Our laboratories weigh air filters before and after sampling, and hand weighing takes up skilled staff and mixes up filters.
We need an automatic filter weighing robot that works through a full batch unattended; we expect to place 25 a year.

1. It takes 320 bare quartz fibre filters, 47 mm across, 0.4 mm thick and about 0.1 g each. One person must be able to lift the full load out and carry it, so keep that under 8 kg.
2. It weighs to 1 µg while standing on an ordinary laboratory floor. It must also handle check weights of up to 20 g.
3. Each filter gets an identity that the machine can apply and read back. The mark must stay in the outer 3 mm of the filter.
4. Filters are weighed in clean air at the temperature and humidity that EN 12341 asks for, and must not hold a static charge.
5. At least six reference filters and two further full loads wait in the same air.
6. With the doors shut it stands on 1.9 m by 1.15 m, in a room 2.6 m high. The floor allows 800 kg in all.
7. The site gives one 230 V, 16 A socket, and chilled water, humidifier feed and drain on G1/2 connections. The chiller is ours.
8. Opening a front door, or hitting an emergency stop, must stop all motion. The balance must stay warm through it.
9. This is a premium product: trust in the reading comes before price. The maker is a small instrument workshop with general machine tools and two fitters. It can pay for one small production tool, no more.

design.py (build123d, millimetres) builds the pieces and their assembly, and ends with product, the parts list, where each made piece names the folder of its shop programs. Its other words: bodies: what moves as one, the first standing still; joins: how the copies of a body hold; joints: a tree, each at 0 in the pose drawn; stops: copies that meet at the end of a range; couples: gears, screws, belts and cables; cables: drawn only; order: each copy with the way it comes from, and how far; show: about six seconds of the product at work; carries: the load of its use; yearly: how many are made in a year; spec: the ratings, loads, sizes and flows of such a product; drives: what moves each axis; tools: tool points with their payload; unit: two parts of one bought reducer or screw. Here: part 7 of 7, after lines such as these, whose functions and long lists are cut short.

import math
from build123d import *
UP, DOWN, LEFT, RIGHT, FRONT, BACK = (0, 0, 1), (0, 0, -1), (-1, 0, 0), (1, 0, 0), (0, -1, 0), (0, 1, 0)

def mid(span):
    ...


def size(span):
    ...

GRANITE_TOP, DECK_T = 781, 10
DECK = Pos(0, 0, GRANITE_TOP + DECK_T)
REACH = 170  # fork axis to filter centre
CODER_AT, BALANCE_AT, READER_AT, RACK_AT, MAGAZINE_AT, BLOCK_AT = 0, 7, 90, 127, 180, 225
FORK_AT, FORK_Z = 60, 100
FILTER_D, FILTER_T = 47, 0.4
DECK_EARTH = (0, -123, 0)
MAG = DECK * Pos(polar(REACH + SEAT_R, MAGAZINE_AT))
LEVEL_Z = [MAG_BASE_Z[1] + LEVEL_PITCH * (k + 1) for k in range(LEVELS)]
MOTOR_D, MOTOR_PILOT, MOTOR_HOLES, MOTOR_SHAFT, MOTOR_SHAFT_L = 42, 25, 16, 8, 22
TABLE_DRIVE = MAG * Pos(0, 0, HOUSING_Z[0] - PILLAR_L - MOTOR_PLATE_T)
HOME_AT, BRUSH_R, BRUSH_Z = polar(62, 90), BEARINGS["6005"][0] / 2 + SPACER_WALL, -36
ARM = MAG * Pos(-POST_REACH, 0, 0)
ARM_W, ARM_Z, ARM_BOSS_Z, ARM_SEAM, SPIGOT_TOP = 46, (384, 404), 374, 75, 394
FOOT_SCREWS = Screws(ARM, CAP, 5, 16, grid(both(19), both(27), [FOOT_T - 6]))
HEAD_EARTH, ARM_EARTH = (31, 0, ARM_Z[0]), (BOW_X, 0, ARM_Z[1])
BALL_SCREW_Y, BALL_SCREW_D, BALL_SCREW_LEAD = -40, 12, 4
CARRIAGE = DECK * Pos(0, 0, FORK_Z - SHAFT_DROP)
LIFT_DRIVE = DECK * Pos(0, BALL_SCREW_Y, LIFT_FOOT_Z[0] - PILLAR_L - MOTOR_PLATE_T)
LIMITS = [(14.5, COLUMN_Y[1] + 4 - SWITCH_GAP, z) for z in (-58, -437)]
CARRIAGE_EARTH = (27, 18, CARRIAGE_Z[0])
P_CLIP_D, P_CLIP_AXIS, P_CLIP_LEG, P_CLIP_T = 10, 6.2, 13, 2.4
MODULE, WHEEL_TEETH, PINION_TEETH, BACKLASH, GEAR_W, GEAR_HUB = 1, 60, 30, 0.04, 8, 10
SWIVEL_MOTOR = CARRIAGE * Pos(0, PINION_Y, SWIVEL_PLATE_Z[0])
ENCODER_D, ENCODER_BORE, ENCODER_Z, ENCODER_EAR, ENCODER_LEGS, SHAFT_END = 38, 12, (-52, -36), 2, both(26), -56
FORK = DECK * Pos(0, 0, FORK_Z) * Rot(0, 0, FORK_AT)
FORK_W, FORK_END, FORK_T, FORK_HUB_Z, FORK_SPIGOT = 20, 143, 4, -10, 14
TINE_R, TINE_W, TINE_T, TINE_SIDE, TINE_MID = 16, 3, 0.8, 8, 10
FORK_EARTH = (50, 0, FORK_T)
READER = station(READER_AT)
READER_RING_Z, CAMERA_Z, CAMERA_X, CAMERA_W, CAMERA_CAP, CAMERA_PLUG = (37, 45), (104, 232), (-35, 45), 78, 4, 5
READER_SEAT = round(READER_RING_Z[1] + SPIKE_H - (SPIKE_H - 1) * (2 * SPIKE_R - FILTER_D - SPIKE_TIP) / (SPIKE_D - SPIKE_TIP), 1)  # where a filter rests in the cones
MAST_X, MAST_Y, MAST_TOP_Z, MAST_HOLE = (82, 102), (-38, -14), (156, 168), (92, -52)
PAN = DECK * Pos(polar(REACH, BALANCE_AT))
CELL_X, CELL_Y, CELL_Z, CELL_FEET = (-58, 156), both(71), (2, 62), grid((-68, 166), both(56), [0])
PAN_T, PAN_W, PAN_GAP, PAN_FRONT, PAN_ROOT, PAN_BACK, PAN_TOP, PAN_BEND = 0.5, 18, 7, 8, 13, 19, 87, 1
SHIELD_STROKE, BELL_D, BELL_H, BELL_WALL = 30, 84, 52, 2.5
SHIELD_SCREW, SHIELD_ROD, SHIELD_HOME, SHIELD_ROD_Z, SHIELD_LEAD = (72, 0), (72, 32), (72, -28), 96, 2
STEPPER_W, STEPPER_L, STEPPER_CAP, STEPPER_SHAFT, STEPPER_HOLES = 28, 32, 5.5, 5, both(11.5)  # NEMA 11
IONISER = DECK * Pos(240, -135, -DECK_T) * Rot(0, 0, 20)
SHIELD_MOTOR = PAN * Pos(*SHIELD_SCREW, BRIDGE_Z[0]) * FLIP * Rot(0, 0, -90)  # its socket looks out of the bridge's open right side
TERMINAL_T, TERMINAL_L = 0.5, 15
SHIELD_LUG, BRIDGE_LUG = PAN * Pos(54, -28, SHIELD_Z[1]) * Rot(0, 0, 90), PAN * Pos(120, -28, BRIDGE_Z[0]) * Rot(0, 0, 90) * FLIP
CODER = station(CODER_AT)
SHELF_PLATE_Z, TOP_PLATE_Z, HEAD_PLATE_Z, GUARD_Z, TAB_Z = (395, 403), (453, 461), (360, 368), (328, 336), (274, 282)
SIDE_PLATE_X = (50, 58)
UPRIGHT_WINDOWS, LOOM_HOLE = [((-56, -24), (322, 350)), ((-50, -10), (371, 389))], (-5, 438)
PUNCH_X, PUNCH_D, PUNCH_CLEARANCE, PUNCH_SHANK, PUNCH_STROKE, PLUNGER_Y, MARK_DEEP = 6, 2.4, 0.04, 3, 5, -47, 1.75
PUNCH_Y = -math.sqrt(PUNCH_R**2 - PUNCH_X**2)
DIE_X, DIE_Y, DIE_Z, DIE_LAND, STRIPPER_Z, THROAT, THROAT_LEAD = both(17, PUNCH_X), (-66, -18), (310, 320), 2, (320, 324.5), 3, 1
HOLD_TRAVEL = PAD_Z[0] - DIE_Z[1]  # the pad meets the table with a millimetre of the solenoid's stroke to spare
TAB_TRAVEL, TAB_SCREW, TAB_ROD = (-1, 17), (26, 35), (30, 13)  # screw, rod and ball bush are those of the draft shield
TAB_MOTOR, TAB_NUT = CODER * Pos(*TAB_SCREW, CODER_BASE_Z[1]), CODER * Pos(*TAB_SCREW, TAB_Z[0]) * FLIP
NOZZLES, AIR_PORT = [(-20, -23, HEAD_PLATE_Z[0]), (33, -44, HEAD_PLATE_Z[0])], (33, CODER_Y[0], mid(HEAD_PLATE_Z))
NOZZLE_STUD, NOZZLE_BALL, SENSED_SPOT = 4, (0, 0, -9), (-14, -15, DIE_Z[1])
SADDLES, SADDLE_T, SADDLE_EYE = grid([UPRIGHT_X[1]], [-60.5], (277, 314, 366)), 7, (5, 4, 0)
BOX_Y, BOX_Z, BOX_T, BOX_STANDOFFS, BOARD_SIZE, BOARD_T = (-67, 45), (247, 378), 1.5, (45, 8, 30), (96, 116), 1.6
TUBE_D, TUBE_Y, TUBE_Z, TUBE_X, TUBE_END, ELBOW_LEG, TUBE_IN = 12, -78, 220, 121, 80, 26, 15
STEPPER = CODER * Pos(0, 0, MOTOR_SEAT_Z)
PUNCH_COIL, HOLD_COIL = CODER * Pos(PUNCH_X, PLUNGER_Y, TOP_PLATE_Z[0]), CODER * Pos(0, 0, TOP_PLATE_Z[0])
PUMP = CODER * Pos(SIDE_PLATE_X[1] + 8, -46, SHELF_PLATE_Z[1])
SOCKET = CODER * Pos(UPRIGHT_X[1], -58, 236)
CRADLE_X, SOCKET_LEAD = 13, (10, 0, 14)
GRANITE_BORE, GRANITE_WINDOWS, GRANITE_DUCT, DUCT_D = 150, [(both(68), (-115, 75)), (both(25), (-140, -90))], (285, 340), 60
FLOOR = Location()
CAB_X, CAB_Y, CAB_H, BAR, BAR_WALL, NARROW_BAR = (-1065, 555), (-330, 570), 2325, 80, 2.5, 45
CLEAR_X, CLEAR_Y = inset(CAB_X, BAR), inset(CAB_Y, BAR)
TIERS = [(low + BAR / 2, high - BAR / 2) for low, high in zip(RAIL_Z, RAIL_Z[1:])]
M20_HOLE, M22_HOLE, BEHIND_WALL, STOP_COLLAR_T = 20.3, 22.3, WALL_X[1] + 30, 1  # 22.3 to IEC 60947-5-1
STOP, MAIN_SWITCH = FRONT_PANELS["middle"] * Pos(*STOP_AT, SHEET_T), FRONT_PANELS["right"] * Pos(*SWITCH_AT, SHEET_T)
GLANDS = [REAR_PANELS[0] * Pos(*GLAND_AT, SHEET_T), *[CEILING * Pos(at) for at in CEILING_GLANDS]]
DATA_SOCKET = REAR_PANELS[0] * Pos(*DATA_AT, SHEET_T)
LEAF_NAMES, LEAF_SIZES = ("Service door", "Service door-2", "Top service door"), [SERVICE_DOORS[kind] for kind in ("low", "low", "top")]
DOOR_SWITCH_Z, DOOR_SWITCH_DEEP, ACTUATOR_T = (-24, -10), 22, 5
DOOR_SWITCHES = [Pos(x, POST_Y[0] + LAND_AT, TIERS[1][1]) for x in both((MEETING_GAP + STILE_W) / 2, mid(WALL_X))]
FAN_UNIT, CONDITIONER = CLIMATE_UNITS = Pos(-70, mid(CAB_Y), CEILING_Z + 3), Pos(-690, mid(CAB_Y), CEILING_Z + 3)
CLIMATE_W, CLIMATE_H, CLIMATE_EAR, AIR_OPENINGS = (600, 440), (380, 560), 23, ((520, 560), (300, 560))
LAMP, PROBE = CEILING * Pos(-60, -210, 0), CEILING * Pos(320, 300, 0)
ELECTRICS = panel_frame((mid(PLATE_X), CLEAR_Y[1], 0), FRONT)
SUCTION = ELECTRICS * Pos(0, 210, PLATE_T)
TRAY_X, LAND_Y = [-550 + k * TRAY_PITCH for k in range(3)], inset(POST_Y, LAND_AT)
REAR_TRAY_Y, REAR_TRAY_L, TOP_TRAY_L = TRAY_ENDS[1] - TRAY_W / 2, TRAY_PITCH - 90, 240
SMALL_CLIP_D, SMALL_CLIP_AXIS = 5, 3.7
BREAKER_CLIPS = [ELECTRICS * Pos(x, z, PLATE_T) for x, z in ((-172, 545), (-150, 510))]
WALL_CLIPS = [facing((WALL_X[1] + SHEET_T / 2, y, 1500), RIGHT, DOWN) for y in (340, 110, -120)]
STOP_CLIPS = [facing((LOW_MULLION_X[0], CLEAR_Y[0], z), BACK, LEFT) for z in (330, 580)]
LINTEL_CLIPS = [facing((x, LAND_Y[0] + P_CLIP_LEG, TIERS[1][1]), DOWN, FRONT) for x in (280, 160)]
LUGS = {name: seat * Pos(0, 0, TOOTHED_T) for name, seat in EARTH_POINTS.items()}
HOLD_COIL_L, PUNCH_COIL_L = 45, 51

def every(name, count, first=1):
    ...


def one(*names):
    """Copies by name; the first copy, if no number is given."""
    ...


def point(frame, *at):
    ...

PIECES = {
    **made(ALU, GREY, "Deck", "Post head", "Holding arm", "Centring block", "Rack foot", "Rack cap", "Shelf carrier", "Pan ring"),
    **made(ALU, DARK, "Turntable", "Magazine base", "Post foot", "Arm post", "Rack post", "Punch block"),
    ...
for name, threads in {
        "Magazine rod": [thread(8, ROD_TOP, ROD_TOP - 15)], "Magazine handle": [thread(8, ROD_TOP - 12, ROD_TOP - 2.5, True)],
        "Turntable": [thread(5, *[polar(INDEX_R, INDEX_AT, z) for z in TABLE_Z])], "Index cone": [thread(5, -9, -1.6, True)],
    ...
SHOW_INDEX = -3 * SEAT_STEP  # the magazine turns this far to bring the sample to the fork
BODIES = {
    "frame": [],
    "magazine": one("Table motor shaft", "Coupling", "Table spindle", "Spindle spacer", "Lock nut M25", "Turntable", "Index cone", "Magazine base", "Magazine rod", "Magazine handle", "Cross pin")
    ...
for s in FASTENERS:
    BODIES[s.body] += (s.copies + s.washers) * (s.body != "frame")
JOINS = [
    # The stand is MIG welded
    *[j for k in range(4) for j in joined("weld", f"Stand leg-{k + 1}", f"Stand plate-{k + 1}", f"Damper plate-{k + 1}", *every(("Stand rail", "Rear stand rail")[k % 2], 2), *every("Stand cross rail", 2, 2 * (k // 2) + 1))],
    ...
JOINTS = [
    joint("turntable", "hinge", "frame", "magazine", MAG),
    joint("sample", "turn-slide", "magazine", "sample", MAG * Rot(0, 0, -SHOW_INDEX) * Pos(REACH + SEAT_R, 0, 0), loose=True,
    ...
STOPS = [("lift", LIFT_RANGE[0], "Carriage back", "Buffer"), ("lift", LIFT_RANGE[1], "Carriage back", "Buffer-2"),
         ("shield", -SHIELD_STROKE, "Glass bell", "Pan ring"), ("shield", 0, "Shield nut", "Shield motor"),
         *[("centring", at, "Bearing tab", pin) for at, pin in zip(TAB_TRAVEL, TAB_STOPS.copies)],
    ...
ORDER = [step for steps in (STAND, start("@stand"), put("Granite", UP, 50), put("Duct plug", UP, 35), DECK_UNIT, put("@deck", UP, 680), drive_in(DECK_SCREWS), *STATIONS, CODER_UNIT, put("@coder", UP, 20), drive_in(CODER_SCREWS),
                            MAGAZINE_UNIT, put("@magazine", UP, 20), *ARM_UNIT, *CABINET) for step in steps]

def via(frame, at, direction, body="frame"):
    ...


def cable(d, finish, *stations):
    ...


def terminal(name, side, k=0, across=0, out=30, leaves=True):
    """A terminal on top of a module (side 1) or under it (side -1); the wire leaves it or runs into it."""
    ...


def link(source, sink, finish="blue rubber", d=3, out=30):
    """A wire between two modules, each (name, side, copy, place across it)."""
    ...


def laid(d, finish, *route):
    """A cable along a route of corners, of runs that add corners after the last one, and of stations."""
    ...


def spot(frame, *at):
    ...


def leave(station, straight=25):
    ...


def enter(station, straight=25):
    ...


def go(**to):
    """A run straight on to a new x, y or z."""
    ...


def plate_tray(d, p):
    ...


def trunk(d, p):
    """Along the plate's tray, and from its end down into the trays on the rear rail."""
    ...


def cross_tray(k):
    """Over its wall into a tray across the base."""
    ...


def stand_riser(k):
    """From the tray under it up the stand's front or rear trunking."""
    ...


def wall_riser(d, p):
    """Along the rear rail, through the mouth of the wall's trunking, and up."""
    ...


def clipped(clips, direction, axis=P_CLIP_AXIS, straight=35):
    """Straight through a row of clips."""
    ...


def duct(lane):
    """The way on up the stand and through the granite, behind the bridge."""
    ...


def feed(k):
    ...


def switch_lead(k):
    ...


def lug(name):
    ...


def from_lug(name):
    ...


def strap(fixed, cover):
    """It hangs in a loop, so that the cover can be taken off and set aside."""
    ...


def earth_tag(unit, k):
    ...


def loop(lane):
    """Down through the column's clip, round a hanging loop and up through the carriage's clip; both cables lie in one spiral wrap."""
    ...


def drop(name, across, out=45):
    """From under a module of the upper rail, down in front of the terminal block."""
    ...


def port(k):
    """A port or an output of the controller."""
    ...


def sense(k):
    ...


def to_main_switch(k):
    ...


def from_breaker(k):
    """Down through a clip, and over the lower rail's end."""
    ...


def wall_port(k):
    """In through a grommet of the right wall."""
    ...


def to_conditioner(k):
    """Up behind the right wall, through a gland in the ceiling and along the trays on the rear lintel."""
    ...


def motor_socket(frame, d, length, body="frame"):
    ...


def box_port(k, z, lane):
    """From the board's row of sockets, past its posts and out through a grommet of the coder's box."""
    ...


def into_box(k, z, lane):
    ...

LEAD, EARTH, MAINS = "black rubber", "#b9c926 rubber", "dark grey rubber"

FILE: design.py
# Supply rails
#   230 V 16 A: the only cord, rear gland > main switch > residual current breaker > power supply (1.7 A), and by the contactor up to the conditioner and its fan unit (8.4 A).
#     The cord's earth core has a screw of its own in the electrics plate.
#   24 V 20 A, 30 A for 4 s: power supply. All loads together take 15 A, and 21 A while the lift's drive gives its peak.
#     Steady, 2 A: safety relay and controller, whose fused ports feed the instruments and the drives' logic, so a stop loses no position.
#     Switched, 13 A: relay > the contactor's coil, and the terminal block's fused ways > drives, coder and one group of the controller's outputs. The stop button and either door switch drop the relay;
#     the controller reads its state, and resets it when the operator confirms at the PC and the conditioner no longer answers, so the contactor has opened.
# Servo drive 1: table motor and encoder, 2 A. Servo drive 2: lift motor, encoder and brake, 4 A.
# Servo drive 3: swivel motor and encoder, 1.5 A, and the fork shaft's absolute encoder. Stepper drive: shield motor, 0.67 A.
# Controller: CAN and logic supply to the four drives; inputs from the table's switch and the lift's two; Ethernet to the rear socket for the PC;
#   port 0 RS-485 to the coder board; 1 Ethernet and 24 V to the camera; 2 RS-232 and 24 V to the weighing cell; 3 switched output to the ioniser, 0.4 A;
#   4 switched output to the suction unit, 0.8 A; 5 output to the lamp, 0.3 A; 6 RS-485 and 24 V to the probe; 7 RS-485 to the conditioner, which it steers by the probe's readings.
#   The ioniser is off while a filter is handed over or weighed. Suction and air pump run only while the pad holds the filter.
# Coder board, 4 A fuse: table and centring steppers 0.67 A each, punch 2 A behind a slow 1 A fuse that a stuck output opens, hold-down 0.25 A, air pump 0.15 A;
#   inputs from the coder table's and the shield's home switches and the fibre amplifier. The centring tab homes at half current on the upright's lower pin.
# The block's earth ways bond frame, stand, deck, bridge with draft shield, and the sheets under the ceiling; the climate units' earth terminals bond the rest.
# Each cover has a strap to its panel. The pan ring lies on the weighing cell's earthed case with a masked face.
# Filters drain through the discs' contacts, magazine base, turntable, spindle and brush,
# reference filters through the rack's spacers, carriers, post and foot; the faces between these are masked before anodising.
# The fork's wire ends on the carriage, which the screen of the swivel motor's cable earths.
CABLES = [
    laid(9, MAINS, via(GLANDS[0], (0, -226, 160), BACK), spot(GLANDS[0], 0, 0, 35), spot(GLANDS[0], 0, 0, -50), (-480, REAR_TRAY_Y, 220), (-400, REAR_TRAY_Y, 172), *to_main_switch(0)),
    laid(9, MAINS, *leave(terminal("Circuit breaker", 1), 60), spot(ELECTRICS, -192, 742, 34), spot(ELECTRICS, -178, 615, 20), *from_breaker(0), *to_main_switch(1)),
    laid(3, EARTH, *leave(via(GLANDS[0], (0, 0, -20), DOWN), 50), spot(ELECTRICS, 195, 330, 20), spot(ELECTRICS, 172, 460, 20), *enter(lug("Plate"))),
    link(("Circuit breaker", -1), ("Power supply", -1), MAINS, 5),
    link(("Power supply", 1, 0, 10), ("Safety relay", 1), d=4), link(("Power supply", 1, 0, -10), ("Controller", 1)),
    link(("Safety relay", -1), ("Terminal block", 1, 0, 34), d=4), link(("Safety relay", 1, 0, 15), ("Controller", 1, 0, -40), "green rubber", out=45),
    link(("Controller", -1, 0, 61), ("Terminal block", 1, 0, 40)),
    cable(3, "blue rubber", terminal("Safety relay", -1, across=-12, out=24), via(ELECTRICS, (-153, 505, 28), FRONT), terminal("Contactor", 1, across=-3, out=24, leaves=False)),
    cable(5, "green rubber", terminal("Controller", 1, across=50), via(ELECTRICS, (185, 700, 20), FRONT), via(ELECTRICS, (215, 420, 15), FRONT), via(DATA_SOCKET, (0, 0, -16), UP)),
    cable(4, "blue rubber", terminal("Power supply", 1, across=24), via(ELECTRICS, (70, 755, 34), RIGHT), via(ELECTRICS, (168, 640, 34), FRONT), terminal("Terminal block", 1, across=46, leaves=False)),
    *[link(("Terminal block", 1, 0, 20 - 15 * k), (name, 1, copy), out=14 + 5 * k) for k, (name, copy) in enumerate((("Servo drive", 0), ("Servo drive", 1), ("Servo drive", 2), ("Stepper drive", 0)))],
    *[link(("Controller", -1, 0, 8 * k - 58), (name, 1, copy), "green rubber", out=48) for k, (name, copy) in enumerate((("Servo drive", 0), ("Servo drive", 1), ("Servo drive", 2), ("Stepper drive", 0)))],
    laid(5, LEAD, *drop("Safety relay", 0, 65), plate_tray, cross_tray(0), go(y=-230), go(z=220), *clipped(STOP_CLIPS, UP, SMALL_CLIP_AXIS), *enter(via(STOP, (0, 0, STOP_COLLAR_T - 45), UP), 28)),
    laid(7, LEAD, *leave(terminal("Servo drive", -1, 0)), trunk, *stand_riser(0), go(y=0), go(z=spot(TABLE_DRIVE, 0, 0, -108).Z), spot(TABLE_DRIVE, MOTOR_D / 2 + 4, 0, -108)),
    laid(7, LEAD, *leave(terminal("Servo drive", -1, 1)), trunk, cross_tray(1), go(y=130), go(y=40, z=205), (95, 40, 190), *enter(motor_socket(LIFT_DRIVE, MOTOR_D, 108), 70)),
    laid(6, LEAD, *leave(terminal("Servo drive", -1, 2)), trunk, *stand_riser(0), *loop(-1.5),
         via(CARRIAGE, (44, 36, 14), BACK, "carriage"), via(CARRIAGE, (50, 55, -20), DOWN, "carriage"), motor_socket(SWIVEL_MOTOR, 32, 94, "carriage")),
    laid(3, LEAD, *leave(terminal("Servo drive", -1, 2, 12)), trunk, *stand_riser(0), *loop(3), via(CARRIAGE, (52, 13, 19), RIGHT, "carriage"),
         via(CARRIAGE, (61, 4, -10), DOWN, "carriage"), via(CARRIAGE, (ENCODER_D / 2 + 2, 0, ENCODER_Z[0] + 3), LEFT, "carriage")),
    laid(3, LEAD, *sense(0), trunk, *stand_riser(0), *enter(switch_lead(0), 110)),
    laid(3, LEAD, *sense(1), trunk, *stand_riser(0), spot(DECK, LIMITS[0][0], -137, -150), *enter(switch_lead(1), 10)),
    laid(3, LEAD, *sense(2), trunk, cross_tray(1), go(y=-70), go(y=-135, z=205), go(x=LIMITS[1][0]), go(z=300), *enter(switch_lead(2))),
    laid(5, LEAD, *drop("Safety relay", 10, 75), trunk, wall_riser, go(y=420), *clipped(WALL_CLIPS, FRONT, P_CLIP_AXIS + 2.2), *wall_port(2),
         go(x=355, z=TIERS[1][1] - 20), *clipped(LINTEL_CLIPS, LEFT, SMALL_CLIP_AXIS, 25), *enter(via(DOOR_SWITCHES[1], (0, DOOR_SWITCH_DEEP / 2, mid(DOOR_SWITCH_Z)), FRONT), 36)),
    cable(5, LEAD, via(DOOR_SWITCHES[1], (-20, 0, mid(DOOR_SWITCH_Z)), LEFT), via(DOOR_SWITCHES[0], (20, 0, mid(DOOR_SWITCH_Z)), LEFT)),
    laid(4, LEAD, *leave(terminal("Stepper drive", -1)), *duct(4), via(DECK, (345, 300, 60), RIGHT), via(DECK, (378, 200, 110), FRONT), via(PAN, (150, 0, 178), LEFT), via(SHIELD_MOTOR, (0, STEPPER_W / 2 + 5, 9.5), FRONT)),
    laid(4, "green rubber", *port(0), *duct(3), via(DECK, (270, 265, 208), FRONT), via(CODER, (98, 90, 215), FRONT), *into_box(2, BOX_Z[0], 0)),
    laid(5, LEAD, *feed(0), *duct(5), via(DECK, (280, 265, 208), FRONT), via(CODER, (106, 80, 215), FRONT), via(CODER, (103, 36, 217), FRONT), *into_box(1, BOX_Z[0], 0)),
    laid(5, LEAD, *port(1), *duct(6), via(DECK, (220, 335, 25), LEFT), via(DECK, (110, 305, 30), (-0.85, -0.5, 0.1)), via(READER, (*MAST_HOLE, 100), UP), via(READER, (*MAST_HOLE, MAST_TOP_Z[0] - 6), UP),
         via(READER, (*MAST_HOLE, CAMERA_Z[1] + 10), UP), via(READER, (45, -24, CAMERA_Z[1] + 92), (-0.86, 0.51, 0)), via(READER, (CAMERA_PLUG, 0, CAMERA_Z[1] + 62), DOWN)),
    laid(5, "grey rubber", *port(2), *duct(7), via(DECK, (350, 320, 20), RIGHT), via(DECK, (395, 200, 25), FRONT), via(PAN, (215, 30, 31), FRONT), via(PAN, (CELL_X[1] + 6, 0, 31), LEFT)),
    laid(4, LEAD, *port(3), *duct(8), via(DECK, (350, 335, 10), RIGHT), via(DECK, (405, 200, 5), FRONT), via(DECK, (395, -60, 10), FRONT), via(IONISER, (20, 0, 30), LEFT)),
    laid(4, LEAD, *port(4)[:-1], spot(SUCTION, 107, 30, 75), spot(SUCTION, 75, 30, 75)),
    laid(4, LEAD, *port(5), trunk, wall_riser, go(y=420), *clipped(WALL_CLIPS, FRONT, P_CLIP_AXIS - 2.5), *wall_port(0), *enter(via(LAMP, (280, 0, -6), LEFT))),
    laid(4, LEAD, *port(6), trunk, wall_riser, go(y=420), *wall_port(1), *enter(via(PROBE, (22, 0, -6), LEFT), 18)),
    laid(9, MAINS, *leave(terminal("Circuit breaker", -1, across=-10, out=20), 20), *clipped(BREAKER_CLIPS[1:], DOWN, straight=12), terminal("Contactor", 1, out=10, leaves=False)),
    laid(9, MAINS, *leave(terminal("Contactor", -1, out=20)), trunk, *to_conditioner(0)),
    laid(6, "green rubber", *port(7), trunk, *to_conditioner(1)),
    cable(6, MAINS, via(CONDITIONER, (CLIMATE_W[1] / 2, 200, 200), RIGHT), via(FAN_UNIT, (-CLIMATE_W[0] / 2, 200, 200), RIGHT)),
    # The coder's own wiring, its air hose and its suction hose
    cable(4, LEAD, *box_port(1, BOX_Z[1], 0), via(CODER, (100, 0, 425), (-0.6, 0, 0.8)), via(CODER, (SIDE_PLATE_X[1], LOOM_HOLE[0] - 2.5, LOOM_HOLE[1]), LEFT), via(CODER, (28, -21, 436), LEFT),
          via(CODER, (-10, -22, 436), LEFT), via(PUNCH_COIL, (-21, 9, 15 - PUNCH_COIL_L), FRONT)),
    cable(4, LEAD, *box_port(1, BOX_Z[1], 1), via(CODER, (104, 6, 428), (-0.6, 0, 0.8)), via(CODER, (SIDE_PLATE_X[1], LOOM_HOLE[0] + 2.5, LOOM_HOLE[1]), LEFT), via(CODER, (22, 21, 440), LEFT),
          via(CODER, (-6, 24, 434), LEFT), via(HOLD_COIL, (-18, 9, 15 - HOLD_COIL_L), FRONT)),
    cable(4, LEAD, *box_port(0, BOX_Z[1], 0), via(PUMP, (34, 5, 36), (-0.7, 0, 0.7)), via(PUMP, (9, 0, 45), LEFT)),
    cable(3, LEAD, *box_port(1, BOX_Z[0], 1), via(CODER, (80, 62, 214), LEFT), via(CODER, (26, 66, 211), LEFT), via(STEPPER, (0, STEPPER_W / 2 + 5, 9.5), FRONT)),
    cable(3, LEAD, *box_port(2, BOX_Z[0], 1), via(CODER, (85, 72, 222), LEFT), via(CODER, (45, 74, 218), LEFT), via(TAB_MOTOR, (0, STEPPER_W / 2 + 5, 9.5), FRONT)),
    cable(3, LEAD, *box_port(0, BOX_Z[0], 0), via(CODER, (98, -22, 232), LEFT), via(CODER, (78, 0, 250), UP), switch_lead(4)),
    cable(3, LEAD, *box_port(1, BOX_Z[0], 2), via(CODER, (92, 2, 226), LEFT), switch_lead(3)),
    cable(3, LEAD, *box_port(0, BOX_Z[0], 1), via(CODER, (92, -50, 234), LEFT), via(SOCKET, Vector(SOCKET_LEAD) + (5, 0, 0), LEFT), via(SOCKET, SOCKET_LEAD, LEFT)),
    cable(2, "grey rubber", via(SOCKET, (5, 0, 26), UP), *[via(CODER, Vector(saddle) + SADDLE_EYE, UP) for saddle in SADDLES], via(CODER, (56, -48, 386), BACK), via(CODER, (45, -38, 382), LEFT),
          via(CODER, (0, -24, 376), LEFT), via(CODER, (*NOZZLES[0][:2], HEAD_PLATE_Z[0] + NOZZLE_STUD), DOWN)),
    cable(6, "white plastic", via(PUMP, (16, -4, 13), RIGHT), via(CODER, (100, -78, 392), DOWN), via(CODER, Vector(AIR_PORT) + (12, -7, 0), LEFT)),
    laid(TUBE_D, "#1f7fe0 plastic", *leave(via(SUCTION, (95, 0, 70), RIGHT), 100), (TRAY_X[0] + 20, REAR_TRAY_Y + 14, 200), (-400, REAR_TRAY_Y + 14, 172), *duct(0)[1:],
         via(FLOOR, (*GRANITE_DUCT, GRANITE_TOP + 40), UP), via(DECK, (292, 265, 212), FRONT), via(CODER, (TUBE_X, TUBE_END, TUBE_Z), FRONT)),
    # Earth wires
    cable(2, EARTH, via(FORK, (FORK_EARTH[0] - 15, 0, FORK_T + 2), LEFT, "fork"), via(FORK, (14, 0, FORK_T + 10), LEFT, "fork"), via(FORK, (0, 0, FORK_T - 4), DOWN, "fork"),
          via(CARRIAGE, (0, 0, SHAFT_END - 3), DOWN, "carriage"), via(CARRIAGE, (14, 9, SHAFT_END - 20), (0.8, 0.6, 0), "carriage"),
          via(CARRIAGE, (*CARRIAGE_EARTH[:2], SHAFT_END), UP, "carriage"), via(CARRIAGE, Vector(CARRIAGE_EARTH) - (0, 0, 3), UP, "carriage")),
    # The arm's wire has its slack in a level bow, 15 over the tips of the magazine's contacts
    cable(2.5, "#b9b4a4 rubber", via(ARM, Vector(ARM_EARTH) - (0, 4, size(ARM_Z) + 2), FRONT, "holding arm"), via(ARM, (ARM_SEAM, -50, ARM_Z[0] - 10), LEFT), via(ARM, Vector(HEAD_EARTH) - (0, 3.5, 2), BACK)),
    cable(4, LEAD, via(ARM, Vector(HEAD_EARTH) + (0, 3.5, -2), BACK), via(ARM, (22, 24, 350), DOWN), via(ARM, (8, 21, 200), DOWN), via(FOOT_SCREWS.places[3], (0, 0, 5), DOWN)),
    cable(2.5, EARTH, via(MAG, (BRUSH_R + 35, 0, BRUSH_Z), RIGHT), via(MAG, (62, 0, -55), DOWN), via(MAG, (62, 0, -105), DOWN),
          via(DECK, (-120, -100, -140), RIGHT), via(DECK, (-15, DECK_EARTH[1], -108), UP), via(DECK, Vector(DECK_EARTH) - (3, 0, DECK_T + 5), RIGHT)),
    laid(2.5, EARTH, *feed(7), trunk, *stand_riser(0), *enter(via(DECK, Vector(DECK_EARTH) - (0, 0, DECK_T + 6), UP), 135)),
    laid(2.5, EARTH, *feed(15), *duct(9), via(DECK, (335, 310, 75), RIGHT), via(DECK, (370, 200, 125), FRONT), via(BRIDGE_LUG, (-TERMINAL_L - 25, 30, 14), FRONT), via(BRIDGE_LUG, (-TERMINAL_L, 0, 2), RIGHT)),
    cable(1.5, EARTH, via(BRIDGE_LUG, (-TERMINAL_L, 0, 2), LEFT), via(PAN, (87, -85, 160), LEFT), via(SHIELD_LUG, (-TERMINAL_L, 0, 2), RIGHT, "shield")),
    laid(3, EARTH, *feed(8), plate_tray, go(x=LUGS["Frame"].position.X), *enter(lug("Frame"), 50)),
    laid(3, EARTH, *feed(13), trunk, go(x=LUGS["Stand"].position.X), go(z=200), *enter(lug("Stand"), 40)),
    laid(3, EARTH, *feed(10), trunk, go(x=-465), *enter(lug("Rear panel"))),
    *[laid(3, EARTH, *feed(way), run, cross_tray(k), go(y=-300), go(x=LUGS[name].position.X + 5), *enter(lug(name)))
      for k, (name, way, run) in enumerate((("Left panel", 11, plate_tray), ("Middle panel", 12, trunk), ("Right panel", 9, trunk)))],
    laid(3, EARTH, *from_lug("Right panel"), (212, -280, 185), (440, -280, 185), (470, -200, 185), *enter(lug("Side panel-2"))),
    laid(3, EARTH, *feed(6), plate_tray, go(x=CLEAR_X[0]), *enter(lug("Side frame"))),
    laid(3, EARTH, *from_lug("Side frame"), (-1020, 470, 508), (-965, 400, 750), *enter(lug("Side floor"))),
    laid(3, EARTH, *feed(14), trunk, wall_riser, *enter(lug("Right wall"))),
    laid(3, EARTH, *from_lug("Right wall"), *enter(lug("Chamber side panel"))),
    *[laid(3, EARTH, *earth_tag(unit, k), *enter(lug(name), 45)) for unit, k, name in ((0, 0, "Ceiling"), (0, 0, "Top right panel"), (0, 0, "Side panel-3"), (1, 0, "Top left frame"), (1, 1, "Side panel"), (1, 2, "Top rear panel"), (1, 2, "Roof"))],
    *[strap(*pair) for pair in (("Side frame", "Side cover"), ("Top left frame", "Top left cover"), ("Top rear panel", "Hatch cover"), *zip(("Left panel", "Middle panel", "Top right panel"), LEAF_NAMES))],
]


def move(seconds, joints):
    return {"move": joints, "seconds": seconds}


def fork(seconds, angle, z, laden=False, **others):
    load = {"sample.slide": z - LEVEL_Z[-1], "sample.turn": angle - MAGAZINE_AT} if laden else {}
    return move(seconds, {"swivel": angle - FORK_AT, "lift": z - FORK_Z, **load, **others})


def mark(angle):
    return [move(0.3, {"coder table": angle}), move(0.1, {"punch": -PUNCH_STROKE}), move(0.1, {"punch": 0})]


OVER_ALL, BESIDE_MAGAZINE, BESIDE_STATION, UNDER_SEAT, TABLE_TOP = 352, 147, 35, 6, DIE_Z[1]
OVER_PAN, IN_THROAT = PAN_TOP + UNDER_SEAT, TABLE_TOP + (THROAT + TINE_T - FILTER_T) / 2  # as much room under the tines as over the filter
SHOW = [
    fork(0.9, FORK_AT, OVER_ALL, turntable=SHOW_INDEX), fork(0.4, BESIDE_MAGAZINE, OVER_ALL), fork(0.1, BESIDE_MAGAZINE, LEVEL_Z[-1] - UNDER_SEAT),
    fork(0.2, MAGAZINE_AT, LEVEL_Z[-1] - UNDER_SEAT), fork(0.1, MAGAZINE_AT, LEVEL_Z[-1]), fork(0.1, MAGAZINE_AT, OVER_ALL, True), fork(0.5, FORK_AT, OVER_ALL, True),
    fork(0.6, FORK_AT, OVER_PAN, True), fork(0.2, READER_AT, OVER_PAN, True), fork(0.2, READER_AT, READER_SEAT, True), fork(0.2, READER_AT, OVER_PAN, True), fork(0.2, FORK_AT, OVER_PAN, True),
    fork(0.5, FORK_AT, IN_THROAT, True), fork(0.3, CODER_AT, IN_THROAT, True), fork(0.05, CODER_AT, TABLE_TOP, True), fork(0.05, CODER_AT, TABLE_TOP - UNDER_SEAT),
    fork(0.2, BESIDE_STATION, TABLE_TOP - UNDER_SEAT), move(0.3, {"centring": TAB_TRAVEL[1]}), move(0.1, {"hold-down": FILTER_T - HOLD_TRAVEL}), move(0.2, {"centring": 0}),
    *mark(90), *mark(180), move(0.3, {"coder table": 360}),
    fork(0.2, CODER_AT, TABLE_TOP - UNDER_SEAT, **{"hold-down": 0}), fork(0.05, CODER_AT, TABLE_TOP), fork(0.05, CODER_AT, IN_THROAT, True), fork(0.3, FORK_AT, IN_THROAT, True),
    fork(0.5, FORK_AT, OVER_PAN, True), fork(0.3, BALANCE_AT, OVER_PAN, True), fork(0.1, BALANCE_AT, PAN_TOP, True), fork(0.1, BALANCE_AT, PAN_TOP - UNDER_SEAT),
    fork(0.3, FORK_AT, PAN_TOP - UNDER_SEAT), move(0.5, {"shield": -SHIELD_STROKE}),
]

product = {
    "name": "Filter weighing robot",
    "yearly": 25,
    "pieces": PIECES,
    "bodies": BODIES,
    "joins": JOINS,
    "joints": JOINTS,
    "stops": [{"joint": name, "at": at, "between": one(*pair)} for name, at, *pair in STOPS],
    "couples": [{"follows": "lift screw", "drive": "lift", "ratio": -360 / BALL_SCREW_LEAD, "between": one("Ball screw", "Ball nut"), "unit": True},
                {"follows": "shield screw", "drive": "shield", "ratio": -360 / SHIELD_LEAD, "between": one("Shield screw", "Shield nut"), "unit": True},
                {"follows": "centring screw", "drive": "centring", "ratio": -360 / SHIELD_LEAD, "between": one("Tab screw", "Tab nut"), "unit": True},
                {"follows": "pinion", "drive": "swivel", "ratio": -WHEEL_TEETH / PINION_TEETH, "between": one("Swivel pinion", "Swivel wheel")}],
    "drives": [{"joint": "turntable", "by": one("Table motor", "Table motor shaft"), "rated": 3, "peak": 5, "speed": 45},
               {"joint": "lift", "by": one("Lift motor", "Lift motor shaft"), "rated": 150, "peak": 400, "speed": 100, "brake": True},
               {"joint": "swivel", "by": one("Swivel motor", "Swivel motor shaft"), "rated": 1, "peak": 2.5, "speed": 90},
               {"joint": "shield", "by": one("Shield motor", "Shield screw"), "rated": 20, "peak": 40, "speed": 15},
               {"joint": "centring", "by": one("Tab motor", "Tab screw"), "rated": 20, "peak": 40, "speed": 15},
               {"joint": "coder table", "by": one("Coder motor", "Coder motor shaft"), "rated": 0.04, "peak": 0.06, "speed": 90},
               {"joint": "punch", "by": one("Punch solenoid", "Punch plunger"), "rated": 30, "peak": 100, "speed": 50},
               {"joint": "hold-down", "by": one("Hold-down solenoid", "Hold-down plunger"), "rated": 5, "peak": 8, "speed": 40}],
    "tools": [{"on": "Fork tines-1", "at": point(FORK, REACH, 0, 0), "payload_kg": 0.02}],
    "carries": [{"on": one("Side floor"), "newtons": 200}],  # two spare magazines and a hand
    "cables": CABLES,
    "order": ORDER,
    "show": SHOW,
    "spec": {"grams": 600000, "size": [None, None, CAB_H], "volts": 230, "watts": 2250, "mates": [[union, "G1/2"] for union in every("Hose union", 4)],
             "flows": [{"of": "air", "bar": 0.3, "in": point(CODER, PUNCH_X, PUNCH_Y, DIE_Z[1] - 1), "out": point(CODER, TUBE_X, TUBE_END - 2, TUBE_Z), "bore": 1.8}]},
}
